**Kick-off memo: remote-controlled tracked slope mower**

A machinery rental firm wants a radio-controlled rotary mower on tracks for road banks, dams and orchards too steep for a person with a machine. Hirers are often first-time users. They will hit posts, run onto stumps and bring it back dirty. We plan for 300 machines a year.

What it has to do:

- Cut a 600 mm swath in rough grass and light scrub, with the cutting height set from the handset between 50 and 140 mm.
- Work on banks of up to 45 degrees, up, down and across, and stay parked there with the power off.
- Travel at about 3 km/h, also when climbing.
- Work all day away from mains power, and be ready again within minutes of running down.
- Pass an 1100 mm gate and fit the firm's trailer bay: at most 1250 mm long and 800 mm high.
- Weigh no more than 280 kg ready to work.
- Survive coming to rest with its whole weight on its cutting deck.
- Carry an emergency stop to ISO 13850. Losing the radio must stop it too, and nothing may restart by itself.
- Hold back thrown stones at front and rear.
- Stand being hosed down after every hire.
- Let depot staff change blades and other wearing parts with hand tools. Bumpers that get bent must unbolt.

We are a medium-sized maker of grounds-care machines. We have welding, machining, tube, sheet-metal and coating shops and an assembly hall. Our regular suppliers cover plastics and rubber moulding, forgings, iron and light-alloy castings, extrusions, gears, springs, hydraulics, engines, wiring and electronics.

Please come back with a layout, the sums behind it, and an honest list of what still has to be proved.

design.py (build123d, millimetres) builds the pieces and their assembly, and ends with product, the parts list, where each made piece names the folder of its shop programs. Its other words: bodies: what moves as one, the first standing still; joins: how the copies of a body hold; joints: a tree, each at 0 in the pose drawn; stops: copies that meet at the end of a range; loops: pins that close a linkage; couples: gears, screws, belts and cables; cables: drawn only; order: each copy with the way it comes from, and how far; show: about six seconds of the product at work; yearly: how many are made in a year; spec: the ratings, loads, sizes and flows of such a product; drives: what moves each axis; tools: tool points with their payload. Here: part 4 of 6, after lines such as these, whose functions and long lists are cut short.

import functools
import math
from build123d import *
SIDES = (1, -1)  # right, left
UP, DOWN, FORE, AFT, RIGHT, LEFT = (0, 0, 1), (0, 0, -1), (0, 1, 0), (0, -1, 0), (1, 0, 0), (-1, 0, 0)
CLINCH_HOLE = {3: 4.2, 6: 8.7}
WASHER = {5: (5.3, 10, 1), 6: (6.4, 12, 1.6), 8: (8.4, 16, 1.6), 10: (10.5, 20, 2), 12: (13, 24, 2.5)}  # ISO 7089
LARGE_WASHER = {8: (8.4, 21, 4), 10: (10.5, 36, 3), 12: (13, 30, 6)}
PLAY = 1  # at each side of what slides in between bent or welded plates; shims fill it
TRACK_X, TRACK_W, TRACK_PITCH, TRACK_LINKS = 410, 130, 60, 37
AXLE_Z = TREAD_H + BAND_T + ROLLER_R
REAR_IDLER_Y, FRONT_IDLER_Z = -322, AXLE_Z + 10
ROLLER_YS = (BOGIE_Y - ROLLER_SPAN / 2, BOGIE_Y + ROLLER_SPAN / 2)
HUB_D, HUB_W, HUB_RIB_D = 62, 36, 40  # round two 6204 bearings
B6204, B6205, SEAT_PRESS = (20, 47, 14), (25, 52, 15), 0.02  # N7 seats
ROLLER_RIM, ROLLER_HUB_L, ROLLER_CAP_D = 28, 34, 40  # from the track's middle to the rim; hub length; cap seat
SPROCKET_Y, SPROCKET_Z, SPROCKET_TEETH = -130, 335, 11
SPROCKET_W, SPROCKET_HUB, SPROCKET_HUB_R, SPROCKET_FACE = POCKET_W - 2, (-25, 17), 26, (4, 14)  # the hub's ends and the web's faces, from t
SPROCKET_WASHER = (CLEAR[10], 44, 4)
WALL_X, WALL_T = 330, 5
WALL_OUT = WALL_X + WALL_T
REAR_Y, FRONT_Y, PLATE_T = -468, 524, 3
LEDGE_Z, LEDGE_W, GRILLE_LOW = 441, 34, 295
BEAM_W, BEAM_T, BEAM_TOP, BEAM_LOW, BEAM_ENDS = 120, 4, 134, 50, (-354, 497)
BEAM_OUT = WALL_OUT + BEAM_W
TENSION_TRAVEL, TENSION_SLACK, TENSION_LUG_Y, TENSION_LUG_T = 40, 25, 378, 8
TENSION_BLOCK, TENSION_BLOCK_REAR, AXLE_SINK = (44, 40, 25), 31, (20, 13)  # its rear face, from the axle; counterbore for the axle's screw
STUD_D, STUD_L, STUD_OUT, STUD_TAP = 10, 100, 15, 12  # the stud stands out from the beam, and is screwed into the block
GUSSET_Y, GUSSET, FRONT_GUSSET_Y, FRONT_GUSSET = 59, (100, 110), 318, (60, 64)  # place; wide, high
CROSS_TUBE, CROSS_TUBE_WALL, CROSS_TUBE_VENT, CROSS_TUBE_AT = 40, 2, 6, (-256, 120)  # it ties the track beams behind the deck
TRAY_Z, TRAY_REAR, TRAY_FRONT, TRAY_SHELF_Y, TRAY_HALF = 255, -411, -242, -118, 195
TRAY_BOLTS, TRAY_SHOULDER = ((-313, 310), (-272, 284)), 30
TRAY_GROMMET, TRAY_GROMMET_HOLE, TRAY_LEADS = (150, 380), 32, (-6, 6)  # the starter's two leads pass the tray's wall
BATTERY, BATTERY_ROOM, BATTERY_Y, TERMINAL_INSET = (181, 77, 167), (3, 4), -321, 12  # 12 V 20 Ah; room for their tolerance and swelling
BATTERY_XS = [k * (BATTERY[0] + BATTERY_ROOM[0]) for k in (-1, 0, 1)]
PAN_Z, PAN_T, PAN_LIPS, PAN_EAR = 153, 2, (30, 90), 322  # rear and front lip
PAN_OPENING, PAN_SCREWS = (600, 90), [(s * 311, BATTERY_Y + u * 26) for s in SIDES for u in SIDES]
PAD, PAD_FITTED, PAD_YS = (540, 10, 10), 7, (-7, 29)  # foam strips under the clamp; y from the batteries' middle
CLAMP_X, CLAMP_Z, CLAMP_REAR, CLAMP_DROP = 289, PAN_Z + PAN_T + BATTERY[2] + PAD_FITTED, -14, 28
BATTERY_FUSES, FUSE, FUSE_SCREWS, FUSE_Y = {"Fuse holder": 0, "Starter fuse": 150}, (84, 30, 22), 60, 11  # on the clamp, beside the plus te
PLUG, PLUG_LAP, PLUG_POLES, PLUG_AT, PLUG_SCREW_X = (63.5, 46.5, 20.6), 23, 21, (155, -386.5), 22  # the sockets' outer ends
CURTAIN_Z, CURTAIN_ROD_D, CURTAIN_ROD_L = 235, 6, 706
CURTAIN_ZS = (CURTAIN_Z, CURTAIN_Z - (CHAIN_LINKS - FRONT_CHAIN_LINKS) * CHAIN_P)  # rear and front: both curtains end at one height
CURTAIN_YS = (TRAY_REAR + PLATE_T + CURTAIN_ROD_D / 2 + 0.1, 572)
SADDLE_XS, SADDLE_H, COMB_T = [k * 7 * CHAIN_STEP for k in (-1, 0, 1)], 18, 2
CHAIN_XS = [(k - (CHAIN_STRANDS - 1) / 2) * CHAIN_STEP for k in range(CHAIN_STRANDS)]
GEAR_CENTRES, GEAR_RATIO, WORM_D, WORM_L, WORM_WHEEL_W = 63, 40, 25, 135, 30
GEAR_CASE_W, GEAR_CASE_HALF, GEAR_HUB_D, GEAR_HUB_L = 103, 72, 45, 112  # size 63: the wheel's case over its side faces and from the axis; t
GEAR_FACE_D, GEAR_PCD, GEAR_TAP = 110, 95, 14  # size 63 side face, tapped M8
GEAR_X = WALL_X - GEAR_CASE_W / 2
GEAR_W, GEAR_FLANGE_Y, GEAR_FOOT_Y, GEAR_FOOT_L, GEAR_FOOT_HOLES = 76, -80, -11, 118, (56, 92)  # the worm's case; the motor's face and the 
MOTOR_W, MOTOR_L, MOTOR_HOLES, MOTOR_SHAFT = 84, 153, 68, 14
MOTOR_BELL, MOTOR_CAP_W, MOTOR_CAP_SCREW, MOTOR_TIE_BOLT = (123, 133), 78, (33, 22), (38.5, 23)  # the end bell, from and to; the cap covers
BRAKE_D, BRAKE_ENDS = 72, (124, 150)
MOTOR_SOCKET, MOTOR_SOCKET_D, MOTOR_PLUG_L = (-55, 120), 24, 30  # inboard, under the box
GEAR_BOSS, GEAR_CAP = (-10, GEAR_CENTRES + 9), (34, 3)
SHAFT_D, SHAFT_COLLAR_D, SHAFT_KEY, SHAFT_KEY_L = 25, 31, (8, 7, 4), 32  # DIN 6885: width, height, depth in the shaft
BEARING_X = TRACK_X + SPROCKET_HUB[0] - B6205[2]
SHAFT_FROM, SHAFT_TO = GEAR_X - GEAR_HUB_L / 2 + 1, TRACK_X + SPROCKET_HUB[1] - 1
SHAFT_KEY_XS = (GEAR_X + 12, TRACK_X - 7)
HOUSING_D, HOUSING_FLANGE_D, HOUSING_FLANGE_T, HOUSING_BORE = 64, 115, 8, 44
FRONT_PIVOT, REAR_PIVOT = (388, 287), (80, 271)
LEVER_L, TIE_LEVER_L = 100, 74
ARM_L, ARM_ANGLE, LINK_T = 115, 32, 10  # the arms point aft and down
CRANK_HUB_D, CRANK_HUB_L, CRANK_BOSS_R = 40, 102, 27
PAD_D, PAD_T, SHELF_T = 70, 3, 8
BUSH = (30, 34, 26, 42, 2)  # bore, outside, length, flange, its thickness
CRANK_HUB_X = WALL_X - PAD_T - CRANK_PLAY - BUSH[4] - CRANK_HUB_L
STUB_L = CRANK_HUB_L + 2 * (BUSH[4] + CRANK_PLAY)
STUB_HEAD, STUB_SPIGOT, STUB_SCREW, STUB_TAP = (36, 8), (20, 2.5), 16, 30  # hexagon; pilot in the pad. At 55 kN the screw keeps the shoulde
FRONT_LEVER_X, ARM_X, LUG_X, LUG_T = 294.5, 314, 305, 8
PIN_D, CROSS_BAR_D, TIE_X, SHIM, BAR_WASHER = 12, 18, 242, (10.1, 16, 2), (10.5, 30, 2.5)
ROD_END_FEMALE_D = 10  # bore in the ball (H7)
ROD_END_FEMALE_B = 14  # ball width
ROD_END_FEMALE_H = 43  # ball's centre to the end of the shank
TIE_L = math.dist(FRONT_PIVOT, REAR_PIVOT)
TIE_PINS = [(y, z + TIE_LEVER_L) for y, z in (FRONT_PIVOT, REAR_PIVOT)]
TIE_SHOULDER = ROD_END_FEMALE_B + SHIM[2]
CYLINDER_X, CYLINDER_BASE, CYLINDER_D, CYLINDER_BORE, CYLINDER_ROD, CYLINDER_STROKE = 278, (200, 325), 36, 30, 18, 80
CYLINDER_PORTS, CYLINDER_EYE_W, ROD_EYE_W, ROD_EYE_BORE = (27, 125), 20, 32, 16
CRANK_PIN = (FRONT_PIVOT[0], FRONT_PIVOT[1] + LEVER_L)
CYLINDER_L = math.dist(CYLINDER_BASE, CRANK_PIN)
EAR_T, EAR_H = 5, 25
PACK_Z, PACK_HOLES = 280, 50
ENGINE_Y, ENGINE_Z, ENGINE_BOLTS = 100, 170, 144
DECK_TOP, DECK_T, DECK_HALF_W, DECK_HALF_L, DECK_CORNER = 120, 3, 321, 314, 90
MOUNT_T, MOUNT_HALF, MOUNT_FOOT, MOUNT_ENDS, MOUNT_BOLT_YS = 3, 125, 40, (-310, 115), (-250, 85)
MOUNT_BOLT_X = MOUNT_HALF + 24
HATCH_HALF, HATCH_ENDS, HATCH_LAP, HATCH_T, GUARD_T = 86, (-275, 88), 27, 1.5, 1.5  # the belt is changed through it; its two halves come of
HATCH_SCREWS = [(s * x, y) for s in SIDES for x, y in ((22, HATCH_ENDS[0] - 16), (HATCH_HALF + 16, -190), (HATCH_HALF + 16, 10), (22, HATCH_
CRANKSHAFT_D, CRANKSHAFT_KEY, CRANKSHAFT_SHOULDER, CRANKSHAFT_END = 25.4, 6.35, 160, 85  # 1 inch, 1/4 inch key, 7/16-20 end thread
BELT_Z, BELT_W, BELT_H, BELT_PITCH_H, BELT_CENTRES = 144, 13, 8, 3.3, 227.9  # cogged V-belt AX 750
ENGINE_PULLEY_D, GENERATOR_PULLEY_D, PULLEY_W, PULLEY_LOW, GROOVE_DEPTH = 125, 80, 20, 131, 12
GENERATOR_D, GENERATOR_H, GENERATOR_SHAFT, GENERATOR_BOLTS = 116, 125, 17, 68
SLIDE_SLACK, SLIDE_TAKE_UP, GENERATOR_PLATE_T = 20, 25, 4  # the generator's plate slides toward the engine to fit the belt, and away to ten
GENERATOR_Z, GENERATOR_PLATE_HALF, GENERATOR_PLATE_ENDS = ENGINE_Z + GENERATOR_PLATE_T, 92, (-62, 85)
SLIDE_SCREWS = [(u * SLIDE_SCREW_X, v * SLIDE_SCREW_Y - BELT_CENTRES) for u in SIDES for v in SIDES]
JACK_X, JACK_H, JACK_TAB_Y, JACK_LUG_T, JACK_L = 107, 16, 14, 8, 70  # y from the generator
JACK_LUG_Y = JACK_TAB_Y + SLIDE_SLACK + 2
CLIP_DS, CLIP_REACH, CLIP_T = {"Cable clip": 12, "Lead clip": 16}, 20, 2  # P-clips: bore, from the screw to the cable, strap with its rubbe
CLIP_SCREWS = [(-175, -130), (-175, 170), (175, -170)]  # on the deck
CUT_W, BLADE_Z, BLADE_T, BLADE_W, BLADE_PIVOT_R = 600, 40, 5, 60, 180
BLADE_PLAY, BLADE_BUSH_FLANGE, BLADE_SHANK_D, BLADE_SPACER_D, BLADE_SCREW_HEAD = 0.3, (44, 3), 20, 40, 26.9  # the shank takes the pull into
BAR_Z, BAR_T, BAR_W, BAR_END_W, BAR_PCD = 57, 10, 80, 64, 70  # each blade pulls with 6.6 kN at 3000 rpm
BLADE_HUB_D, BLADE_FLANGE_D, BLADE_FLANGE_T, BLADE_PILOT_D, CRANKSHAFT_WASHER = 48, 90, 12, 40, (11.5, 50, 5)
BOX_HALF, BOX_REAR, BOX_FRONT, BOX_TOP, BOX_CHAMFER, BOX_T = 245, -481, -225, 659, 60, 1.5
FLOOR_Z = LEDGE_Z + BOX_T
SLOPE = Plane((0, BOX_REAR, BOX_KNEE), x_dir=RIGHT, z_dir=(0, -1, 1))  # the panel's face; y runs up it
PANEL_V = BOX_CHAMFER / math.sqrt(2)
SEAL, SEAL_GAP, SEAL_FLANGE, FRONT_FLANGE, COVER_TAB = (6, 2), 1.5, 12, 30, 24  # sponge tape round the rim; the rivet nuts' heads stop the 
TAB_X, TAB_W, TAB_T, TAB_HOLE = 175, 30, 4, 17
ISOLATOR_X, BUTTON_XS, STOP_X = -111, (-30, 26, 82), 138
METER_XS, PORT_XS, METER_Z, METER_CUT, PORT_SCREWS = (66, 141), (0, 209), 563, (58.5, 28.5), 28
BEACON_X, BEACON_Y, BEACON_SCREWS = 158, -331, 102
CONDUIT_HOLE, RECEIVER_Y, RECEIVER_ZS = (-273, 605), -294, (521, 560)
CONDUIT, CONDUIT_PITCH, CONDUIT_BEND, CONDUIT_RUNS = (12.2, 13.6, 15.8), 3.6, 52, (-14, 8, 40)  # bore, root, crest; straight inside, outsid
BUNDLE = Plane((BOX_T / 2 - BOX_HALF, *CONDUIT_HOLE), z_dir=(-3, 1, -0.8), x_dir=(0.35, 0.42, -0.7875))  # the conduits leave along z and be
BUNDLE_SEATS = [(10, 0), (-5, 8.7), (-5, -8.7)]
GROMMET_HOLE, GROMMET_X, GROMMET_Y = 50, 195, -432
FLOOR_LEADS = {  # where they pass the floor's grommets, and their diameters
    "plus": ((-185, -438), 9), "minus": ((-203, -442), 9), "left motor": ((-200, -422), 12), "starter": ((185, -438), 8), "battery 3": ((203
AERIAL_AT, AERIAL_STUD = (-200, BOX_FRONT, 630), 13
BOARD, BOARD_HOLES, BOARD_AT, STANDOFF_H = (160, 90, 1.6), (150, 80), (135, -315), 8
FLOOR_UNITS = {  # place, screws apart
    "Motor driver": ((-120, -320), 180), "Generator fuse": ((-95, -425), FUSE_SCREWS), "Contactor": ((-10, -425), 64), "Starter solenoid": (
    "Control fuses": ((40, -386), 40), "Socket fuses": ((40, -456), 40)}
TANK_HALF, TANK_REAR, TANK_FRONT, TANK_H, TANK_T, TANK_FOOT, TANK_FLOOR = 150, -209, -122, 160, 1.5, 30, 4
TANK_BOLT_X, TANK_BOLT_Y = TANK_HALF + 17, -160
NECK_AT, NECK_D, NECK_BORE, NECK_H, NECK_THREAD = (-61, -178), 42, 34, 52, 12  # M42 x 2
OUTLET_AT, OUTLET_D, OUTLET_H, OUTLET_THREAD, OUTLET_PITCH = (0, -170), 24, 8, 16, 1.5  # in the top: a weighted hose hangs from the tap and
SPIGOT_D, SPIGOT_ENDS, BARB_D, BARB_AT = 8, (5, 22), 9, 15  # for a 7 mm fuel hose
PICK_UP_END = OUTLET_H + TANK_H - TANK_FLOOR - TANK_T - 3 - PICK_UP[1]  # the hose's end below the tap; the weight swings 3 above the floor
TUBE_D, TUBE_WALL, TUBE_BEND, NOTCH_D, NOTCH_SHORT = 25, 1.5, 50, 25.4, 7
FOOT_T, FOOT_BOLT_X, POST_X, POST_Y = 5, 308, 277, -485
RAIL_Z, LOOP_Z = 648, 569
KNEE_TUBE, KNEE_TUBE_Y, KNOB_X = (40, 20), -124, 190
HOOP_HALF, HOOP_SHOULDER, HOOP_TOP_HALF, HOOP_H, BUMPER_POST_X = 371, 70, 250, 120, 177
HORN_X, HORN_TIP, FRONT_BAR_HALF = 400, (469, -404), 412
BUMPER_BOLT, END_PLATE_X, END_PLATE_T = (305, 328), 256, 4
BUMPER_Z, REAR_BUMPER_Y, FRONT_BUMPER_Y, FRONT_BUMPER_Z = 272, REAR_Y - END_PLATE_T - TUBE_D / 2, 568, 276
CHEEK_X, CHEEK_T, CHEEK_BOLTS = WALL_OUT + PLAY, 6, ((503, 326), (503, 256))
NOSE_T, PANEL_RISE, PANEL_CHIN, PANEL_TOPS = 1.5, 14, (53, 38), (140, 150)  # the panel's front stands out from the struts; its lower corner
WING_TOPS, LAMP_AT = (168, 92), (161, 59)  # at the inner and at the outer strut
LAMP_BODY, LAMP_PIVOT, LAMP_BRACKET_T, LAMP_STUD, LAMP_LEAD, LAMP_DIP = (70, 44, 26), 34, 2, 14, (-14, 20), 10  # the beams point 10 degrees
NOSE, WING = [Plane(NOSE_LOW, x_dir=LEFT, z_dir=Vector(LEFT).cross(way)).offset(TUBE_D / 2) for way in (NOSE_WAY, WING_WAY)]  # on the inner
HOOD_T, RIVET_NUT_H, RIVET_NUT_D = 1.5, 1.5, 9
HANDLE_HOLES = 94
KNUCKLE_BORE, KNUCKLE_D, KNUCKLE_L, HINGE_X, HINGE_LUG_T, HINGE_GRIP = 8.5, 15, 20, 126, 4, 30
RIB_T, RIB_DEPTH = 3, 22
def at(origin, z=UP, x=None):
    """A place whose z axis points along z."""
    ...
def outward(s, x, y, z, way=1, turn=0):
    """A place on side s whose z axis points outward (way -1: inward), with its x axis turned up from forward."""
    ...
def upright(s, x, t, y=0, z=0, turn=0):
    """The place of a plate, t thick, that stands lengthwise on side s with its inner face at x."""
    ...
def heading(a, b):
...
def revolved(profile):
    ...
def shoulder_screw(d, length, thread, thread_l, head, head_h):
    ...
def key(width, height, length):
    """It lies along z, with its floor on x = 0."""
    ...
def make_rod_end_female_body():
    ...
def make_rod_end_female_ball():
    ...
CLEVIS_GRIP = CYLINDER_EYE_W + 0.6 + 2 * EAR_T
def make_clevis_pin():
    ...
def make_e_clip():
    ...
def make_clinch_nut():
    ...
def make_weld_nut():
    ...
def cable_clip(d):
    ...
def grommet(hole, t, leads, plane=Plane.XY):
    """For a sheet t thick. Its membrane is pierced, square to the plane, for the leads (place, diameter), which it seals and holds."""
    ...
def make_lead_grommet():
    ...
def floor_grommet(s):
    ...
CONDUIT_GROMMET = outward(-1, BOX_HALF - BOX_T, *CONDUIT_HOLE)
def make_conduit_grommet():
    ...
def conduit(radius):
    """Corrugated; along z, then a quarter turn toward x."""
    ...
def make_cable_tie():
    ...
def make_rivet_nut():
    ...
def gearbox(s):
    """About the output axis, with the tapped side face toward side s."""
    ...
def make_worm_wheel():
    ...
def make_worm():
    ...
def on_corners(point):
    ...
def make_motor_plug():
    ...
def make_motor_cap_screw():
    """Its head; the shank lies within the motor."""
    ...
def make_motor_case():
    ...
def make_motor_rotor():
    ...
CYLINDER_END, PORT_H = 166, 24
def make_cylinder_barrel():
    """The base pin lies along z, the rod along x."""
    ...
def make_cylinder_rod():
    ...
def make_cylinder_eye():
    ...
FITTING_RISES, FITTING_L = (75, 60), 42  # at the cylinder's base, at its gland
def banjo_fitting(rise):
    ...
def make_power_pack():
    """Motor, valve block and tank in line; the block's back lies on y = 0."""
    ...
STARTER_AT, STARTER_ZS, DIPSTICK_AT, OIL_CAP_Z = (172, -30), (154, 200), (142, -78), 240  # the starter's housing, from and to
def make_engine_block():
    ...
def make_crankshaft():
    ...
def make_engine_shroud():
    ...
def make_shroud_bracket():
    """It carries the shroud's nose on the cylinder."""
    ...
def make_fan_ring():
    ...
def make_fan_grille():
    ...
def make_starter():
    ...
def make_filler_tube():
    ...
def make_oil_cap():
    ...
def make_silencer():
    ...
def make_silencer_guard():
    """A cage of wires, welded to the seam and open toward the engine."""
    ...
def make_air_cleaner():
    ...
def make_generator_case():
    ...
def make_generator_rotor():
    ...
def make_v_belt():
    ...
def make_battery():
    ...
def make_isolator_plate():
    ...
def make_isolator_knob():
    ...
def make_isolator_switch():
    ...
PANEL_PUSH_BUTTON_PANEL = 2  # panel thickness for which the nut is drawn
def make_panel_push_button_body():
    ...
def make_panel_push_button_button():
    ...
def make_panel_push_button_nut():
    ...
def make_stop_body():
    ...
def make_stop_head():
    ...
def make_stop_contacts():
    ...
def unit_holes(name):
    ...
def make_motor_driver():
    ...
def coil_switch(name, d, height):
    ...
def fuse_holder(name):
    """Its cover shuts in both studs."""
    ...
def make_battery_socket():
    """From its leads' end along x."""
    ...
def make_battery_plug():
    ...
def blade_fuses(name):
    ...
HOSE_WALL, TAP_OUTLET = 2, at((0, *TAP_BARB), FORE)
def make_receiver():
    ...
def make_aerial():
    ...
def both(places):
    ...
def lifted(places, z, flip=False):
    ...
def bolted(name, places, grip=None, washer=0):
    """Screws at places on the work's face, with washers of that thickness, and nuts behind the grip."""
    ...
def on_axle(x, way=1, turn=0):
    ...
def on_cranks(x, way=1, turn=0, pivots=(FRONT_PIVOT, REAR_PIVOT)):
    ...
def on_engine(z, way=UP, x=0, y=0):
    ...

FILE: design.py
def on_panel(x):
    return SLOPE.location * Location((x, PANEL_V, 0))


def on_studs(y, way):
    return [at((s * (x + out * STUD_OUT), y, FRONT_IDLER_Z), way, UP) for s, x, out in BEAM_FACES]


def bearings(wheels):
    return [wheel * Location((0, 0, 0), (turn, 0, 0)) * Location((0, 0, HUB_W / 2 - B6204[2])) for wheel in wheels for turn in (0, 180)]


IDLER_AXES = ((REAR_IDLER_Y, AXLE_Z), (FRONT_IDLER_Y, FRONT_IDLER_Z))
IDLERS = both(lambda s: [outward(s, TRACK_X, *axis) for axis in IDLER_AXES])
ROLLERS = both(lambda s: [outward(s, TRACK_X, y, AXLE_Z) for y in ROLLER_YS])
ROLLER_WHEELS = [roller * Location((0, 0, 0), (turn, 0, 0)) * Location((0, 0, HUB_W / 2)) for roller in ROLLERS for turn in (0, 180)]
BEAM_FACES = [(s, x, way) for s in SIDES for x, way in ((BEAM_OUT, 1), (WALL_OUT, -1))]
TENSION_BLOCKS = [outward(s, x, FRONT_IDLER_Y, FRONT_IDLER_Z, way) for s, x, way in BEAM_FACES]
MOTORS = both(lambda s: [at((s * GEAR_X, SPROCKET_Y + GEAR_FLANGE_Y, SPROCKET_Z + GEAR_CENTRES), AFT, (s, 0, 0))])
CYLINDERS = both(lambda s: [outward(1, s * CYLINDER_X, *CYLINDER_BASE, 1, heading(CYLINDER_BASE, CRANK_PIN))])
FITTINGS = [cylinder * at((x + 3 * k, PORT_H, 0), FORE, (0, 0, -s)) for cylinder, s in zip(CYLINDERS, SIDES) for x, k in zip(CYLINDER_PORTS, SIDES)]
ROD_ENDS = both(lambda s: [outward(1, s * TIE_X, *a, 1, heading(a, b)) * at((0, 0, 0), LEFT, AFT) for a, b in (TIE_PINS, TIE_PINS[::-1])])
TIE_SEATS = both(lambda s: [outward(s, TIE_X - way * (TIE_SHOULDER - ROD_END_FEMALE_B / 2), *pin, way, 90) for pin, way in zip(TIE_PINS, (-1, 1))])  # the levers' faces: outboard of the rod in front, inboard behind
ENGINE = on_engine(ENGINE_Z)
GENERATOR = on_engine(GENERATOR_Z, y=-BELT_CENTRES)
CLIPS = [Location((x, ENGINE_Y + y, DECK_TOP), 180 * (x < 0)) for x, y in CLIP_SCREWS]
BLADES = [at((s * BLADE_PIVOT_R, ENGINE_Y, BLADE_Z), UP, (s, 0, 0)) for s in SIDES]
BEACONS = [Location((s * BEACON_X, BEACON_Y, BOX_TOP)) for s in SIDES]
BUTTONS = [on_panel(x) for x in BUTTON_XS]
METERS = [at((x, BOX_REAR, METER_Z), AFT) for x in METER_XS]
PORTS = [at((x, BOX_REAR, METER_Z), AFT) for x in PORT_XS]
LAMP_FEET = [WING.location * Location((-s * LAMP_AT[0], LAMP_AT[1], NOSE_T)) for s in SIDES]
LAMP_LEADS = [foot * Location((-s * LAMP_LEAD[0], LAMP_LEAD[1], 0)) for foot, s in zip(LAMP_FEET, SIDES)]
LAMPS = [foot * Location((0, 0, LAMP_PIVOT), (90 - WING.z_dir.get_angle(Vector(UP)) + LAMP_DIP, 0, 0)) for foot in LAMP_FEET]
BUMPERS = [at((0, REAR_BUMPER_Y, BUMPER_Z), AFT), at((0, FRONT_BUMPER_Y, FRONT_BUMPER_Z), AFT)]
NOSE_FRAME = NOSE.offset(-TUBE_D / 2).location
KNOB_SEATS = [Location((s * KNOB_X, KNEE_TUBE_Y, RAIL_Z + KNEE_TUBE[1] / 2)) for s in SIDES]

TAP = [Location((*OUTLET_AT, LEDGE_Z + TANK_H + OUTLET_H))]
OUTLET = [TAP[0] * TAP_OUTLET]
CLAMP = Location((0, BATTERY_Y, CLAMP_Z))
FUSES = {name: CLAMP * Location((x, FUSE_Y, PAN_T)) for name, x in BATTERY_FUSES.items()}
BATTERY_PLUGS = both(lambda s: [at((s * PLUG_AT[0], PLUG_AT[1], TRAY_Z + PLATE_T + PLUG[2] / 2), UP, (-s, 0, 0))])
CONDUITS = [BUNDLE.location * Location(seat) for seat in BUNDLE_SEATS]
BUNDLE_END = BUNDLE.location * at((CONDUIT_BEND, 0, CONDUIT_RUNS[1] + CONDUIT_BEND), RIGHT, DOWN)  # past the bend
COMB_YS = [y - CURTAIN_ROD_D / 2 - 0.1 for y in CURTAIN_YS]  # the faces that the rods lie against
CHAINS = ("Rear chain", "Front chain")
HERE = [Location()]

PLACES = {
    "Side wall": both(lambda s: [upright(s, WALL_X, WALL_T)]),
    "Rear grille": [Location((0, REAR_Y, 0))],
    "Front plate": [Location((0, FRONT_Y - PLATE_T, 0))],
    "Beam right": [Location((WALL_OUT, 0, 0))],
    "Beam left": [Location((-WALL_OUT, 0, 0))],
    **{name: both(lambda s: [at((s * WALL_OUT, y + s * WALL_T / 2, BEAM_TOP), (0, -s, 0), (s, 0, 0))]) for name, y in (("Gusset", GUSSET_Y), ("Front gusset", FRONT_GUSSET_Y))},
    "Cross tube": [Location((0, *CROSS_TUBE_AT))],
    "Tension lug": [at((s * x, TENSION_LUG_Y + (s * way < 0) * TENSION_LUG_T, FRONT_IDLER_Z), (0, s * way, 0), UP) for s, x, way in BEAM_FACES],
    "Cylinder shelf": both(lambda s: [at((s * WALL_X, CYLINDER_BASE[0], CYLINDER_BASE[1] - EAR_H - (s < 0) * SHELF_T), (0, 0, -s), (-s, 0, 0))]),
    "Cylinder ear": both(lambda s: [upright(s, x, EAR_T, CYLINDER_BASE[0], CYLINDER_BASE[1] - EAR_H) for x in (CYLINDER_X - CLEVIS_GRIP / 2, CYLINDER_X + CLEVIS_GRIP / 2 - EAR_T)]),
    "Box tab": [at((s * TAB_X, y, LEDGE_Z), AFT) for y in (BOX_REAR, BOX_FRONT + TAB_T) for s in SIDES],
    "Battery tray": HERE,
    **bolted("Tray", both(lambda s: [outward(s, WALL_OUT, *point) for point in TRAY_BOLTS]), WALL_T + PLAY + PLATE_T),
    "Tray shim": both(lambda s: [outward(s, WALL_X - PLAY, *point) for point in TRAY_BOLTS]),
    "Tray grommet": [at((TRAY_GROMMET[0], TRAY_FRONT, TRAY_GROMMET[1]), AFT)],
    "Battery": [Location((x, BATTERY_Y, PAN_Z + PAN_T)) for x in BATTERY_XS],
    "Battery pad": both(lambda s: [outward(s, BATTERY[0] / 2, BATTERY_Y, PAN_Z + BATTERY[2] / 2, turn=90)]), "Battery pan": [Location((0, BATTERY_Y, PAN_Z))],
    **bolted("Pan", [at((*point, TRAY_Z - PAN_T), DOWN) for point in PAN_SCREWS], PAN_T + PLATE_T),
    "Battery clamp": [CLAMP], "Clamp spacer": both(lambda s: [Location((s * CLAMP_X, BATTERY_Y, TRAY_Z))]), "Clamp pad": [CLAMP * Location((0, y, 0)) for y in PAD_YS],
    **bolted("Clamp", [CLAMP * Location((s * CLAMP_X, 0, PAN_T)) for s in SIDES], CLAMP_Z + 2 * PAN_T - TRAY_Z),
    **{name: [place] for name, place in FUSES.items()},
    "Fuse screw": [place * at((*point, -PAN_T), DOWN) for name, place in FUSES.items() for point in unit_holes(name)],
    "Battery socket": BATTERY_PLUGS, "Battery plug": BATTERY_PLUGS,
    **bolted("Socket", [Location((*point, TRAY_Z + PLATE_T + PLUG[2])) for point in SOCKET_SCREWS], PLUG[2] + PLATE_T),

    "Track": both(lambda s: [outward(1, s * TRACK_X, 0, 0)]),
    "Idler": IDLERS, "Idler bearing inner": bearings(IDLERS), "Idler bearing outer": bearings(IDLERS),
    "Idler axle": lifted(IDLERS, -HUB_W / 2 - IDLER_COLLAR_L),
    "Bearing spacer": lifted(IDLERS, B6204[2] - HUB_W / 2),
    "Idler spacer": lifted(IDLERS, HUB_W / 2),
    "Idler shim": [outward(s, x - way * BEAM_T, *axis, -way) for axis in IDLER_AXES for s, x, way in BEAM_FACES],
    **bolted("Rear axle", [outward(s, x, REAR_IDLER_Y, AXLE_Z, way) for s, x, way in BEAM_FACES], washer=WASHER[12][2]),
    "Tension block": TENSION_BLOCKS, "Front axle screw": lifted(TENSION_BLOCKS, TENSION_BLOCK[2] - AXLE_SINK[1]),
    "Tension stud": on_studs(FRONT_IDLER_Y - TENSION_BLOCK_REAR + STUD_TAP - STUD_L, AFT),
    "Tension nut": on_studs(TENSION_LUG_Y + TENSION_LUG_T, FORE),
    "Tension washer": on_studs(TENSION_LUG_Y, AFT), "Tension lock nut": on_studs(TENSION_LUG_Y - WASHER[STUD_D][2], AFT),
    "Roller carrier": both(lambda s: [at((s * TRACK_X, y, AXLE_Z), (k, 0, 0), (0, k, 0)) for y, k in zip(ROLLER_YS, SIDES)]),
    "Roller axle": ROLLERS, "Roller bearing inner": bearings(ROLLERS), "Roller bearing outer": bearings(ROLLERS),
    "Roller wheel": ROLLER_WHEELS, "Roller cap": lifted(ROLLER_WHEELS, ROLLER_HUB_L),
    **bolted("Carrier", both(lambda s: [Location((s * TRACK_X, y, BEAM_TOP)) for y in CARRIER_SCREW_YS]), washer=WASHER[10][2]),

    "Gearbox right": [Location((GEAR_X, SPROCKET_Y, SPROCKET_Z))],
    "Gearbox left": [Location((-GEAR_X, SPROCKET_Y, SPROCKET_Z))],
    "Worm wheel": on_axle(GEAR_X), "Worm": MOTORS, "Motor case": MOTORS, "Motor rotor": MOTORS,
    "Gearbox cap": both(lambda s: [outward(s, GEAR_X + GEAR_W / 2 - GEAR_CAP[1], SPROCKET_Y + GEAR_BOSS[0], SPROCKET_Z + GEAR_BOSS[1])]),
    "Motor brake": lifted(MOTORS, BRAKE_ENDS[0]), "Motor plug": [motor * Location((MOTOR_SOCKET[0], 0, MOTOR_SOCKET[1])) for motor in MOTORS],
    "Motor cap screw": [motor * Location((*point, z)) for motor in MOTORS for first, z in ((MOTOR_CAP_SCREW, MOTOR_L), (MOTOR_TIE_BOLT, MOTOR_BELL[1])) for point in on_corners(first)],
    "Motor key": [motor * Location((MOTOR_SHAFT / 2 - 3, 0, -16)) for motor in MOTORS],
    "Motor screw": [motor * Location((u, v, 10)) for motor in MOTORS for u, v in square(MOTOR_HOLES)],
    "Bearing housing": both(lambda s: [outward(s, WALL_OUT, SPROCKET_Y, SPROCKET_Z)]),
    "Housing screw": both(lambda s: [outward(s, WALL_OUT + HOUSING_FLANGE_T, SPROCKET_Y + u, SPROCKET_Z + v) for u, v in square(GEAR_PCD / math.sqrt(2))]),
    "Drive shaft": on_axle(SHAFT_FROM), "Shaft bearing inner": on_axle(BEARING_X), "Shaft bearing outer": on_axle(BEARING_X),
    "Shaft key": [place * Location((SHAFT_D / 2 - SHAFT_KEY[2], 0, 0)) for x in SHAFT_KEY_XS for place in on_axle(x)],
    "Sprocket": on_axle(TRACK_X),
    **bolted("Shaft", on_axle(GEAR_X - GEAR_HUB_L / 2, -1), washer=LARGE_WASHER[10][2]),
    **bolted("Sprocket", on_axle(TRACK_X + SPROCKET_HUB[1]), washer=SPROCKET_WASHER[2]),

    "Crank hub": on_cranks(CRANK_HUB_X),
    "Crank bush": [place for hub in on_cranks(CRANK_HUB_X) for place in (hub * Location((0, 0, 0), (180, 0, 0)), hub * Location((0, 0, CRANK_HUB_L)))],
    "Front lever": on_cranks(FRONT_LEVER_X, 1, 90, [FRONT_PIVOT]),
    "Tie lever": [seat * Location((-TIE_LEVER_L, 0, -LINK_T)) for seat in TIE_SEATS],
    "Lift arm": on_cranks(ARM_X, 1, 180 + ARM_ANGLE),
    "Pivot pad": on_cranks(WALL_X - PAD_T),
    "Pivot stub": on_cranks(WALL_X - PAD_T - STUB_L),
    "Pivot screw": on_cranks(WALL_OUT),
    "Cross bar": [outward(1, 0, *CRANK_PIN)],
    "Cross bar washer": on_cranks(FRONT_LEVER_X + LINK_T, pivots=[CRANK_PIN]),
    "Cross bar nut": on_cranks(FRONT_LEVER_X + LINK_T + BAR_WASHER[2], pivots=[CRANK_PIN]),
    "Rod end": ROD_ENDS, "Rod end ball": ROD_ENDS,
    "Tie rod": lifted(ROD_ENDS[::2], -TIE_L / 2),
    "Tie rod nut": lifted(ROD_ENDS, -ROD_END_FEMALE_H, True),
    "Tie pin": lifted(TIE_SEATS, TIE_SHOULDER), "Tie pin shim": TIE_SEATS,
    "Cylinder barrel": CYLINDERS, "Cylinder rod": CYLINDERS, "Cylinder eye": [cylinder * Location((CYLINDER_L, 0, 0)) for cylinder in CYLINDERS],
    "Base fitting": FITTINGS[::2], "Gland fitting": FITTINGS[1::2],
    "Cylinder pin": on_cranks(CYLINDER_X - CLEVIS_GRIP / 2, -1, 0, [CYLINDER_BASE]),
    "Cylinder clip": on_cranks(CYLINDER_X + CLEVIS_GRIP / 2 + 0.12, 1, -90, [CYLINDER_BASE]),
    "Deck pin": on_cranks(ARM_X - 10, -1, 0, [arm_pin(FRONT_PIVOT), arm_pin(REAR_PIVOT)]),
    "Power pack": [Location((0, FRONT_Y - PLATE_T, PACK_Z))],
    "Pack screw": [at((s * PACK_HOLES / 2, FRONT_Y, PACK_Z), FORE) for s in SIDES],

    "Deck": on_engine(DECK_TOP),
    "Front deck lug": both(lambda s: [upright(s, LUG_X, LUG_T, arm_pin(FRONT_PIVOT)[0], DECK_TOP)]),
    "Rear deck lug": both(lambda s: [upright(s, LUG_X, LUG_T, arm_pin(REAR_PIVOT)[0], DECK_TOP)]),
    "Engine mount": on_engine(DECK_TOP),
    "Belt guard": [place for y in (MOUNT_ENDS[0] + GUARD_T, MOUNT_ENDS[1]) for place in on_engine(DECK_TOP, AFT, y=y)],
    "Belt hatch": [at((0, ENGINE_Y, DECK_TOP - DECK_T - (s > 0) * HATCH_T), (0, 0, s), (s, 0, 0)) for s in SIDES],
    **bolted("Hatch", [place for x, y in HATCH_SCREWS for place in on_engine(DECK_TOP - DECK_T - HATCH_T, DOWN, x, y)], DECK_T + HATCH_T),
    **bolted("Mount", [place for s in SIDES for y in MOUNT_BOLT_YS for place in on_engine(DECK_TOP - DECK_T, DOWN, s * MOUNT_BOLT_X, y)], DECK_T + MOUNT_T),
    **{name: ENGINE for name in ("Engine block", "Crankshaft", "Engine shroud", "Fan ring", "Fan grille", "Shroud bracket", "Silencer", "Silencer guard", "Air cleaner")},
    "Starter": [ENGINE[0] * at((*STARTER_AT, STARTER_ZS[0]), DOWN)],
    **{name: [ENGINE[0] * Location((*DIPSTICK_AT, z))] for name, z in (("Filler tube", 70), ("Oil cap", OIL_CAP_Z))},
    "Engine screw": [place for u, v in square(ENGINE_BOLTS) for place in on_engine(ENGINE_Z - MOUNT_T, DOWN, u, v)],
    "Crankshaft key": on_engine(CRANKSHAFT_END + 40, x=CRANKSHAFT_D / 2 - 3.5),
    "Engine pulley": on_engine(PULLEY_LOW), "V-belt": on_engine(BELT_Z), "Generator pulley": on_engine(PULLEY_LOW, y=-BELT_CENTRES),
    "Generator case": GENERATOR, "Generator rotor": GENERATOR,
    "Generator key": on_engine(PULLEY_LOW + 15, x=GENERATOR_SHAFT / 2 - 3, y=-BELT_CENTRES),
    **bolted("Generator", [place for u, v in square(GENERATOR_BOLTS) for place in on_engine(ENGINE_Z, DOWN, u, v - BELT_CENTRES)], washer=WASHER[8][2]),
    "Generator plate": on_engine(ENGINE_Z, y=-BELT_CENTRES),
    **bolted("Slide", [place for x, y in SLIDE_SCREWS for place in on_engine(GENERATOR_Z, UP, x, y)], GENERATOR_PLATE_T + MOUNT_T, LARGE_WASHER[8][2]),
    "Jack lug": on_engine(ENGINE_Z, AFT, JACK_X, JACK_LUG_Y + JACK_LUG_T - BELT_CENTRES),
    **{name: on_engine(ENGINE_Z + JACK_H, FORE, JACK_X, y - BELT_CENTRES) for name, y in (("Jack screw", JACK_TAB_Y + JACK_L), ("Jack nut", JACK_LUG_Y + JACK_LUG_T))},
    "Cable clip": CLIPS[:2], "Lead clip": CLIPS[2:], **bolted("Clip", lifted(CLIPS, CLIP_T), CLIP_T + DECK_T),
    **bolted("Pulley", on_engine(PULLEY_LOW, DOWN, y=-BELT_CENTRES), washer=LARGE_WASHER[8][2]),
    "Blade hub": on_engine(BAR_Z + BAR_T), "Blade carrier": on_engine(BAR_Z),
    "Hub screw": [place for u, v in square(BAR_PCD / math.sqrt(2)) for place in on_engine(BAR_Z, DOWN, u, v)],
    **bolted("Crankshaft", on_engine(BAR_Z, DOWN), washer=CRANKSHAFT_WASHER[2]),
    "Blade": BLADES, "Blade bush": lifted(BLADES, -BLADE_PLAY), "Blade spacer": lifted(BLADES, BLADE_T + BLADE_PLAY),
    "Blade screw": lifted(BLADES, -BLADE_PLAY - BLADE_BUSH_FLANGE[1], True),
    "Blade washer": lifted(BLADES, BAR_Z + BAR_T - BLADE_Z), "Blade nut": lifted(BLADES, BAR_Z + BAR_T + LARGE_WASHER[12][2] - BLADE_Z),

    "Box body": HERE, "Box cover": HERE,
    "Box side right": [upright(1, BOX_HALF - BOX_T, BOX_T)],
    "Box side left": [upright(-1, BOX_HALF - BOX_T, BOX_T)],
    **bolted("Tab", [at((s * TAB_X, y, LEDGE_Z + TAB_HOLE), way) for y, way in ((BOX_REAR - TAB_T, AFT), (BOX_FRONT + TAB_T, FORE)) for s in SIDES], TAB_T + BOX_T, WASHER[8][2]),
    **bolted("Cover", COVER_SCREW_PLACES, washer=WASHER[6][2]), "Cover nut": lifted(COVER_SCREW_PLACES, -BOX_T - SEAL_GAP),
    "Seal rail": both(lambda s: [upright(s, BOX_HALF - BOX_T - SEAL_FLANGE, SEAL_FLANGE)]), "Cover seal": HERE,
    **{f"Grommet {hand}": [Location((s * GROMMET_X, GROMMET_Y, LEDGE_Z))] for hand, s in zip(("right", "left"), SIDES)},
    "Conduit grommet": [CONDUIT_GROMMET], "Inner conduit": CONDUITS[:1], "Outer conduit": CONDUITS[1:], "Cable tie": lifted([BUNDLE_END], 8),
    "Lead grommet": lifted(BEACONS, -BOX_T) + lifted(LAMP_LEADS, -NOSE_T),
    "Aerial": [at(AERIAL_AT, FORE)], "Aerial nut": lifted([at(AERIAL_AT, FORE)], -BOX_T, True),
    **{name: [Location((*point, FLOOR_Z))] for name, (point, _) in FLOOR_UNITS.items()},
    "Unit screw": [at((*point, LEDGE_Z), DOWN) for point in UNIT_SCREWS],
    "Standoff": [Location((*point, LEDGE_Z)) for point in BOARD_SCREWS],
    "Relay board": [Location((*BOARD_AT, LEDGE_Z + STANDOFF_H))],
    "Board screw": [Location((*point, LEDGE_Z + STANDOFF_H + BOARD[2])) for point in BOARD_SCREWS],
    "Receiver": [outward(-1, BOX_HALF - BOX_T, RECEIVER_Y, sum(RECEIVER_ZS) / 2, -1)],
    "Receiver screw": [outward(-1, BOX_HALF, RECEIVER_Y, z) for z in RECEIVER_ZS],
    **{name: [on_panel(ISOLATOR_X)] for name in ("Isolator plate", "Isolator knob", "Isolator switch")},
    **{name: [on_panel(STOP_X)] for name in ("Stop body", "Stop head", "Stop contacts")},
    "Button body": BUTTONS, "Green button": BUTTONS[::2], "Red button": BUTTONS[1:2], "Button nut": lifted(BUTTONS, PANEL_PUSH_BUTTON_PANEL - BOX_T),
    "Meter": METERS, "Meter display": METERS, "Charging port": PORTS,
    **bolted("Port", [port * Location((s * PORT_SCREWS / 2, 0, 3)) for port in PORTS for s in SIDES], 3 + BOX_T),
    "Beacon base": BEACONS, "Beacon lens": BEACONS, "Beacon guard": BEACONS,
    **bolted("Beacon", [beacon * Location((s * BEACON_SCREWS / 2, 0, 2)) for beacon in BEACONS for s in SIDES], 2 + BOX_T, WASHER[5][2]),

    "Tank shell": [Location((0, 0, LEDGE_Z))], "Tank back": [Location((0, TANK_REAR, LEDGE_Z))], "Tank front": [at((0, TANK_FRONT, LEDGE_Z), AFT)],
    "Tank neck": [Location((*NECK_AT, LEDGE_Z + TANK_H))],
    "Fuel cap": [Location((*NECK_AT, LEDGE_Z + TANK_H + NECK_H), 35)],
    "Tank outlet": lifted(TAP, -OUTLET_H), "Fuel tap": TAP, "Tap lever": TAP, "Pick-up hose": TAP, "Pick-up weight": lifted(TAP, -PICK_UP_END),
    "Hose end": OUTLET, "Hose clip": lifted(OUTLET, SPIGOT_ENDS[0] + 2),
    **bolted("Tank", [Location((s * TANK_BOLT_X, TANK_BOLT_Y, LEDGE_Z + TANK_T)) for s in SIDES], TANK_T + PLATE_T),

    **{name: HERE for name in ("Rail right", "Rail left", "Brace right", "Brace left", "Hood rail right", "Hood rail left", "Nose tube", "Hood")},
    **{name.capitalize(): [place] for name, place in MITRED_PLACES.items()},
    "Tube cap": both(lambda s: [outward(s, FRONT_BAR_HALF, FRONT_BUMPER_Y, FRONT_BUMPER_Z)])
    + both(lambda s: [at((s * HORN_TIP[0], HORN_TIP[1], BUMPER_Z), (s * (HORN_TIP[0] - HORN_X), HORN_TIP[1] - REAR_BUMPER_Y, 0), UP)]),
    "Knee tube": [Location((0, KNEE_TUBE_Y, RAIL_Z))],
    "Inner strut": both(lambda s: [NOSE_FRAME * Location((0, 0, 0), (0, 90 + 90 * s, 0))]),
    "Nose panel": [NOSE.location],
    "Nose wing": both(lambda s: [WING.location * Location((0, 0, NOSE_T * (s > 0)), (0, 90 + 90 * s, 0))]),

    "Cage foot": both(lambda s: [at((s * POST_X, POST_Y, LEDGE_Z), UP, (s, 0, 0))]),
    **bolted("Foot", [Location((s * FOOT_BOLT_X, POST_Y, LEDGE_Z + FOOT_T)) for s in SIDES], FOOT_T + PLATE_T, WASHER[8][2]),
    "Bumper hoop": BUMPERS,
    "Bumper post": [bumper * Location((s * BUMPER_POST_X, 0, 0)) for bumper in BUMPERS for s in SIDES],
    "Rear bar": [Location((0, REAR_BUMPER_Y, BUMPER_Z))],
    "Front bar": [Location((0, FRONT_BUMPER_Y, FRONT_BUMPER_Z))],
    "End plate": both(lambda s: [at((0, REAR_Y - (s < 0) * END_PLATE_T, BUMPER_Z), (0, -s, 0), (s, 0, 0))]),
    **bolted("Bumper", [at((s * BUMPER_BOLT[0], REAR_Y - END_PLATE_T, BUMPER_BOLT[1]), AFT) for s in SIDES], END_PLATE_T + PLATE_T, WASHER[8][2]),
    "Bumper cheek": both(lambda s: [upright(s, CHEEK_X, CHEEK_T)]),
    **bolted("Cheek", both(lambda s: [outward(s, CHEEK_X + CHEEK_T, *point) for point in CHEEK_BOLTS]), CHEEK_T + PLAY + WALL_T, WASHER[8][2]),
    "Cheek shim": both(lambda s: [outward(s, WALL_OUT, *point) for point in CHEEK_BOLTS]),
    "Name plate": [BUMPERS[1] * Location((0, HOOP_H / 2, -TUBE_D / 2 - NOSE_T))],
    "Work lamp": LAMPS, "Lamp lens": LAMPS, "Lamp bracket": LAMP_FEET, "Lamp nut": lifted(LAMP_FEET, -NOSE_T, True),
    "Lamp screw": [lamp * at((s * (LAMP_BODY[0] / 2 + LAMP_BRACKET_T), 0, 0), (s, 0, 0)) for lamp in LAMPS for s in SIDES],
    "Front comb": [at((0, COMB_YS[1], CURTAIN_ZS[1]), AFT)],
    "Rod saddle": [outward(1, x - PLATE_T / 2, y, z) for y, z in zip(COMB_YS, CURTAIN_ZS) for x in SADDLE_XS],
    "Curtain rod": [outward(1, CURTAIN_ROD_L / 2, y, z) for y, z in zip(CURTAIN_YS, CURTAIN_ZS)],
    "Curtain nut": [outward(s, x, y, z) for x, y, z in zip((WALL_OUT, CHEEK_X + CHEEK_T), CURTAIN_YS, CURTAIN_ZS) for s in SIDES],
    "Curtain jam nut": [outward(s, x, y, z, -1) for x, y, z in zip((WALL_X, CHEEK_X), CURTAIN_YS, CURTAIN_ZS) for s in SIDES],
    **{name: [Location((x, y, z + CURTAIN_ROD_D / 2), 90) for x in CHAIN_XS] for name, y, z in zip(CHAINS, CURTAIN_YS, CURTAIN_ZS)},
    "Hinge lug": both(lambda s: [upright(s, x, HINGE_LUG_T, HINGE.Y, HINGE.Z) for x in (HINGE_X - HINGE_GRIP / 2, HINGE_X + HINGE_GRIP / 2 - HINGE_LUG_T)]),
    "Knuckle": both(lambda s: [outward(s, HINGE_X - KNUCKLE_L / 2, HINGE.Y, HINGE.Z)]),
    "Hood rib": both(lambda s: [upright(s, HINGE_X - RIB_T / 2, RIB_T)]),
    "Hinge screw": both(lambda s: [outward(s, HINGE_X + HINGE_GRIP / 2, HINGE.Y, HINGE.Z)]),
    **{name: both(lambda s: [outward(s, HINGE_X - HINGE_GRIP / 2 - z, HINGE.Y, HINGE.Z, -1)]) for name, z in (("Hinge washer", 0), ("Hinge nut", WASHER[6][2]))},
    "Rivet nut": KNOB_SEATS, "Knob": lifted(KNOB_SEATS, RIVET_NUT_H + HOOD_T),
    "Handle": [HOOD_BACK.offset(HOOD_T).location],
    **bolted("Handle", [HOOD_BACK.location * Location((s * HANDLE_HOLES / 2, 0, HOOD_T + 6)) for s in SIDES], HOOD_T + 6),
}


def copies(name, piece):
    return [place * piece for place in PLACES[name]]


if __name__ == "__main__":
    assembly = Compound(children=[
        *copies("Side wall", make_side_wall()),  # Side wall
        *copies("Rear grille", make_rear_grille()),  # Rear grille
        *copies("Front plate", make_front_plate()),  # Front plate
        *copies("Beam right", make_beam_right()),  # Beam right
        *copies("Beam left", make_beam_left()),  # Beam left
        *copies("Gusset", make_gusset()),  # Gusset
        *copies("Front gusset", make_front_gusset()),  # Front gusset
        *copies("Cross tube", make_cross_tube()),  # Cross tube
        *copies("Tension lug", make_tension_lug()),  # Tension lug
        *copies("Cylinder shelf", make_cylinder_shelf()),  # Cylinder shelf
        *copies("Pivot pad", make_pivot_pad()),  # Pivot pad
        *copies("Cylinder ear", make_cylinder_ear()),  # Cylinder ear
        *copies("Box tab", make_box_tab()),  # Box tab
        *copies("Battery tray", make_battery_tray()),  # Battery tray
        *copies("Battery pan", make_battery_pan()),  # Battery pan
        *copies("Battery clamp", make_battery_clamp()),  # Battery clamp
        *copies("Clamp spacer", make_clamp_spacer()),  # Clamp spacer
        *copies("Tray screw", hex_bolt(12, 25)),  # Tray screw
        *copies("Tray nut", nut(12, True)),  # Tray nut
        *copies("Tray shim", ring(13, 26, PLAY)),  # Tray shim
        *copies("Tray grommet", grommet(TRAY_GROMMET_HOLE, PLATE_T, [((x, 0), FLOOR_LEADS["starter"][1]) for x in TRAY_LEADS])),  # Tray grommet
        *copies("Battery", make_battery()),  # Battery
        *copies("Battery pad", make_battery_pad()),  # Battery pad
        *copies("Pan screw", hex_bolt(6, 12)),  # Pan screw
        *copies("Pan nut", make_clinch_nut()),  # Pan nut
        *copies("Clamp pad", make_clamp_pad()),  # Clamp pad
        *copies("Clamp screw", hex_bolt(6, 90)),  # Clamp screw
        *copies("Clamp nut", make_clinch_nut()),  # Clamp nut
        *copies("Fuse screw", pan_screw(5, 12)),  # Fuse screw
        *copies("Battery socket", make_battery_socket()),  # Battery socket
        *copies("Battery plug", make_battery_plug()),  # Battery plug
        *copies("Socket screw", pan_screw(4, 30)),  # Socket screw
        *copies("Socket nut", nut(4, True)),  # Socket nut
        *copies("Track", make_track()),  # Track
        *copies("Idler", make_idler()),  # Idler
        *copies("Idler bearing inner", bearing_ring(B6204, False)),  # Idler bearing inner
        *copies("Idler bearing outer", bearing_ring(B6204, True)),  # Idler bearing outer
        *copies("Idler axle", make_idler_axle()),  # Idler axle
        *copies("Bearing spacer", make_bearing_spacer()),  # Bearing spacer
        *copies("Idler spacer", make_idler_spacer()),  # Idler spacer
        *copies("Idler shim", ring(13, 26, PLAY)),  # Idler shim
        *copies("Rear axle screw", hex_bolt(12, 25)),  # Rear axle screw
        *copies("Rear axle washer", ring(*WASHER[12])),  # Rear axle washer
        *copies("Tension block", make_tension_block()),  # Tension block
        *copies("Tension stud", threaded_rod(STUD_D, STUD_L)),  # Tension stud
        *copies("Tension nut", nut(STUD_D)),  # Tension nut
        *copies("Tension washer", ring(*WASHER[STUD_D])),  # Tension washer
        *copies("Tension lock nut", nut(STUD_D, True)),  # Tension lock nut
        *copies("Front axle screw", cap_screw(12, 35)),  # Front axle screw
        *copies("Roller carrier", make_roller_carrier()),  # Roller carrier
        *copies("Roller axle", make_roller_axle()),  # Roller axle
        *copies("Roller bearing inner", bearing_ring(B6204, False)),  # Roller bearing inner
        *copies("Roller bearing outer", bearing_ring(B6204, True)),  # Roller bearing outer
        *copies("Roller wheel", make_roller_wheel()),  # Roller wheel
        *copies("Roller cap", make_roller_cap()),  # Roller cap
        *copies("Carrier screw", button_screw(10, 20)),  # Carrier screw
        *copies("Carrier washer", ring(*WASHER[10])),  # Carrier washer
        *copies("Gearbox right", gearbox(1)),  # Gearbox right
        *copies("Gearbox left", gearbox(-1)),  # Gearbox left
        *copies("Worm wheel", make_worm_wheel()),  # Worm wheel
        *copies("Worm", make_worm()),  # Worm
        *copies("Gearbox cap", revolved([(0, 0), (GEAR_CAP[0] / 2, 0), (GEAR_CAP[0] / 2, GEAR_CAP[1], 1), (0, GEAR_CAP[1])])),  # Gearbox cap
        *copies("Motor case", make_motor_case()),  # Motor case
        *copies("Motor rotor", make_motor_rotor()),  # Motor rotor
        *copies("Motor brake", ring(17.1, BRAKE_D, BRAKE_ENDS[1] - BRAKE_ENDS[0])),  # Motor brake
        *copies("Motor cap screw", make_motor_cap_screw()),  # Motor cap screw
        *copies("Motor plug", make_motor_plug()),  # Motor plug
        *copies("Motor key", key(5, 5, 22)),  # Motor key
        *copies("Motor screw", cap_screw(6, 20)),  # Motor screw
        *copies("Bearing housing", make_bearing_housing()),  # Bearing housing
        *copies("Housing screw", cap_screw(8, 25)),  # Housing screw
        *copies("Drive shaft", make_drive_shaft()),  # Drive shaft
        *copies("Shaft bearing inner", bearing_ring(B6205, False)),  # Shaft bearing inner
        *copies("Shaft bearing outer", bearing_ring(B6205, True)),  # Shaft bearing outer
        *copies("Shaft key", key(*SHAFT_KEY[:2], SHAFT_KEY_L)),  # Shaft key
        *copies("Sprocket", make_sprocket()),  # Sprocket
        *copies("Shaft screw", hex_bolt(10, 20)),  # Shaft screw
        *copies("Shaft washer", ring(*LARGE_WASHER[10])),  # Shaft washer
        *copies("Sprocket screw", cap_screw(10, 20)),  # Sprocket screw
        *copies("Sprocket washer", make_sprocket_washer()),  # Sprocket washer
        *copies("Crank hub", make_crank_hub()),  # Crank hub
        *copies("Crank bush", revolved([(BUSH[0] / 2, BUSH[4] - BUSH[2]), (BUSH[1] / 2, BUSH[4] - BUSH[2]), (BUSH[1] / 2, 0), (BUSH[3] / 2, 0), (BUSH[3] / 2, BUSH[4]), (BUSH[0] / 2, BUSH[4])])),  # Crank bush
        *copies("Front lever", make_front_lever()),  # Front lever
        *copies("Tie lever", make_tie_lever()),  # Tie lever
        *copies("Lift arm", make_lift_arm()),  # Lift arm
        *copies("Pivot stub", make_pivot_stub()),  # Pivot stub
        *copies("Pivot screw", hex_bolt(STUB_SCREW, 30)),  # Pivot screw
        *copies("Cross bar", make_cross_bar()),  # Cross bar
        *copies("Cross bar washer", ring(*BAR_WASHER)),  # Cross bar washer
        *copies("Cross bar nut", nut(10, True)),  # Cross bar nut
        *copies("Rod end", make_rod_end_female_body()),  # Rod end
        *copies("Rod end ball", make_rod_end_female_ball()),  # Rod end ball
        *copies("Tie rod", make_tie_rod()),  # Tie rod
        *copies("Tie rod nut", nut(TIE_ROD_D)),  # Tie rod nut
        *copies("Tie pin", cap_screw(ROD_END_FEMALE_D, 25)),  # Tie pin
        *copies("Tie pin shim", ring(*SHIM)),  # Tie pin shim
        *copies("Cylinder barrel", make_cylinder_barrel()),  # Cylinder barrel
        *copies("Cylinder rod", make_cylinder_rod()),  # Cylinder rod
        *copies("Cylinder eye", make_cylinder_eye()),  # Cylinder eye
        *copies("Base fitting", banjo_fitting(FITTING_RISES[0])),  # Base fitting
        *copies("Gland fitting", banjo_fitting(FITTING_RISES[1])),  # Gland fitting
        *copies("Cylinder pin", make_clevis_pin()),  # Cylinder pin
        *copies("Cylinder clip", make_e_clip()),  # Cylinder clip
        *copies("Deck pin", shoulder_screw(12, 10, 10, 10, 18, 6)),  # Deck pin
        *copies("Power pack", make_power_pack()),  # Power pack
        *copies("Pack screw", hex_bolt(8, 16)),  # Pack screw
        *copies("Deck", make_deck()),  # Deck
        *copies("Front deck lug", make_front_deck_lug()),  # Front deck lug
        *copies("Rear deck lug", make_rear_deck_lug()),  # Rear deck lug
        *copies("Engine mount", make_engine_mount()),  # Engine mount
        *copies("Belt guard", make_belt_guard()),  # Belt guard
        *copies("Belt hatch", make_belt_hatch()),  # Belt hatch
        *copies("Hatch screw", hex_bolt(6, 12)),  # Hatch screw
        *copies("Hatch nut", make_clinch_nut()),  # Hatch nut
        *copies("Mount screw", hex_bolt(10, 20)),  # Mount screw
        *copies("Mount nut", nut(10, True)),  # Mount nut
        *copies("Engine block", make_engine_block()),  # Engine block
        *copies("Crankshaft", make_crankshaft()),  # Crankshaft
        *copies("Engine shroud", make_engine_shroud()),  # Engine shroud
        *copies("Fan ring", make_fan_ring()),  # Fan ring
        *copies("Fan grille", make_fan_grille()),  # Fan grille
        *copies("Shroud bracket", make_shroud_bracket()),  # Shroud bracket
        *copies("Silencer", make_silencer()),  # Silencer
        *copies("Silencer guard", make_silencer_guard()),  # Silencer guard
        *copies("Filler tube", make_filler_tube()),  # Filler tube
        *copies("Air cleaner", make_air_cleaner()),  # Air cleaner
        *copies("Starter", make_starter()),  # Starter
        *copies("Oil cap", make_oil_cap()),  # Oil cap
        *copies("Engine screw", hex_bolt(8, 25)),  # Engine screw
        *copies("Crankshaft key", key(CRANKSHAFT_KEY, CRANKSHAFT_KEY, 60)),  # Crankshaft key
        *copies("Engine pulley", make_engine_pulley()),  # Engine pulley
        *copies("V-belt", make_v_belt()),  # V-belt
        *copies("Generator pulley", make_generator_pulley()),  # Generator pulley
        *copies("Generator case", make_generator_case()),  # Generator case
        *copies("Generator rotor", make_generator_rotor()),  # Generator rotor
        *copies("Generator key", key(5, 5, 25)),  # Generator key
        *copies("Generator screw", hex_bolt(8, 20)),  # Generator screw
        *copies("Generator washer", ring(*WASHER[8])),  # Generator washer
        *copies("Generator plate", make_generator_plate()),  # Generator plate
        *copies("Slide screw", hex_bolt(8, 20)),  # Slide screw
        *copies("Slide washer", ring(*LARGE_WASHER[8])),  # Slide washer
        *copies("Slide nut", make_weld_nut()),  # Slide nut
        *copies("Jack lug", make_jack_lug()),  # Jack lug
        *copies("Jack screw", hex_bolt(8, JACK_L)),  # Jack screw
        *copies("Jack nut", nut(8)),  # Jack nut
        *copies("Cable clip", cable_clip(CLIP_DS["Cable clip"])),  # Cable clip
        *copies("Lead clip", cable_clip(CLIP_DS["Lead clip"])),  # Lead clip
        *copies("Clip screw", hex_bolt(6, 12)),  # Clip screw
        *copies("Clip nut", make_clinch_nut()),  # Clip nut
        *copies("Pulley screw", hex_bolt(8, 20)),  # Pulley screw
        *copies("Pulley washer", ring(*LARGE_WASHER[8])),  # Pulley washer
        *copies("Blade hub", make_blade_hub()),  # Blade hub
        *copies("Blade carrier", make_blade_carrier()),  # Blade carrier
        *copies("Hub screw", hex_bolt(8, 20)),  # Hub screw
        *copies("Crankshaft screw", hex_bolt(11.1, 51)),  # Crankshaft screw
        *copies("Crankshaft washer", ring(*CRANKSHAFT_WASHER)),  # Crankshaft washer
        *copies("Blade", make_blade()),  # Blade
        *copies("Blade bush", make_blade_bush()),  # Blade bush
        *copies("Blade spacer", make_blade_spacer()),  # Blade spacer
        *copies("Blade screw", sunk_screw(12, 55, BLADE_SCREW_HEAD)),  # Blade screw
        *copies("Blade washer", ring(*LARGE_WASHER[12])),  # Blade washer
        *copies("Blade nut", nut(12, True)),  # Blade nut
        *copies("Box body", make_box_body()),  # Box body
        *copies("Box cover", make_box_cover()),  # Box cover
        *copies("Box side right", make_box_side_right()),  # Box side right
        *copies("Box side left", make_box_side_left()),  # Box side left
        *copies("Seal rail", make_seal_rail()),  # Seal rail
        *copies("Cover seal", make_cover_seal()),  # Cover seal
        *copies("Tab screw", cap_screw(8, 20)),  # Tab screw
        *copies("Tab washer", ring(*WASHER[8])),  # Tab washer
        *copies("Tab nut", nut(8, True)),  # Tab nut
        *copies("Cover screw", cap_screw(6, 16)),  # Cover screw
        *copies("Cover washer", ring(*WASHER[6])),  # Cover washer
        *copies("Cover nut", make_rivet_nut()),  # Cover nut
        *copies("Conduit grommet", make_conduit_grommet()),  # Conduit grommet
        *copies("Inner conduit", conduit(CONDUIT_BEND - BUNDLE_SEATS[0][0])),  # Inner conduit
        *copies("Outer conduit", conduit(CONDUIT_BEND - BUNDLE_SEATS[1][0])),  # Outer conduit
        *copies("Cable tie", make_cable_tie()),  # Cable tie
        *copies("Lead grommet", make_lead_grommet()),  # Lead grommet
        *copies("Grommet right", floor_grommet(1)),  # Grommet right
        *copies("Grommet left", floor_grommet(-1)),  # Grommet left
        *copies("Aerial", make_aerial()),  # Aerial
        *copies("Aerial nut", nut(8, True)),  # Aerial nut
        *copies("Motor driver", make_motor_driver()),  # Motor driver
        *copies("Contactor", coil_switch("Contactor", 48, 66)),  # Contactor
        *copies("Fuse holder", fuse_holder("Fuse holder")),  # Fuse holder
        *copies("Starter fuse", fuse_holder("Starter fuse")),  # Starter fuse
        *copies("Generator fuse", fuse_holder("Generator fuse")),  # Generator fuse
        *copies("Socket fuses", blade_fuses("Socket fuses")),  # Socket fuses
        *copies("Control fuses", blade_fuses("Control fuses")),  # Control fuses
        *copies("Starter solenoid", coil_switch("Starter solenoid", 38, 52)),  # Starter solenoid
        *copies("Unit screw", pan_screw(5, 12)),  # Unit screw
        *copies("Standoff", ring(3, CLINCH_HOLE[3], STANDOFF_H)),  # Standoff
        *copies("Relay board", make_relay_board()),  # Relay board
        *copies("Board screw", pan_screw(3, 6)),  # Board screw
        *copies("Receiver", make_receiver()),  # Receiver
        *copies("Receiver screw", pan_screw(4, 10)),  # Receiver screw
        *copies("Isolator plate", make_isolator_plate()),  # Isolator plate
        *copies("Isolator knob", make_isolator_knob()),  # Isolator knob
        *copies("Isolator switch", make_isolator_switch()),  # Isolator switch
        *copies("Stop body", make_stop_body()),  # Stop body
        *copies("Stop head", make_stop_head()),  # Stop head
        *copies("Stop contacts", make_stop_contacts()),  # Stop contacts
        *copies("Button body", make_panel_push_button_body()),  # Button body
        *copies("Green button", make_panel_push_button_button()),  # Green button
        *copies("Red button", make_panel_push_button_button()),  # Red button
        *copies("Button nut", make_panel_push_button_nut()),  # Button nut
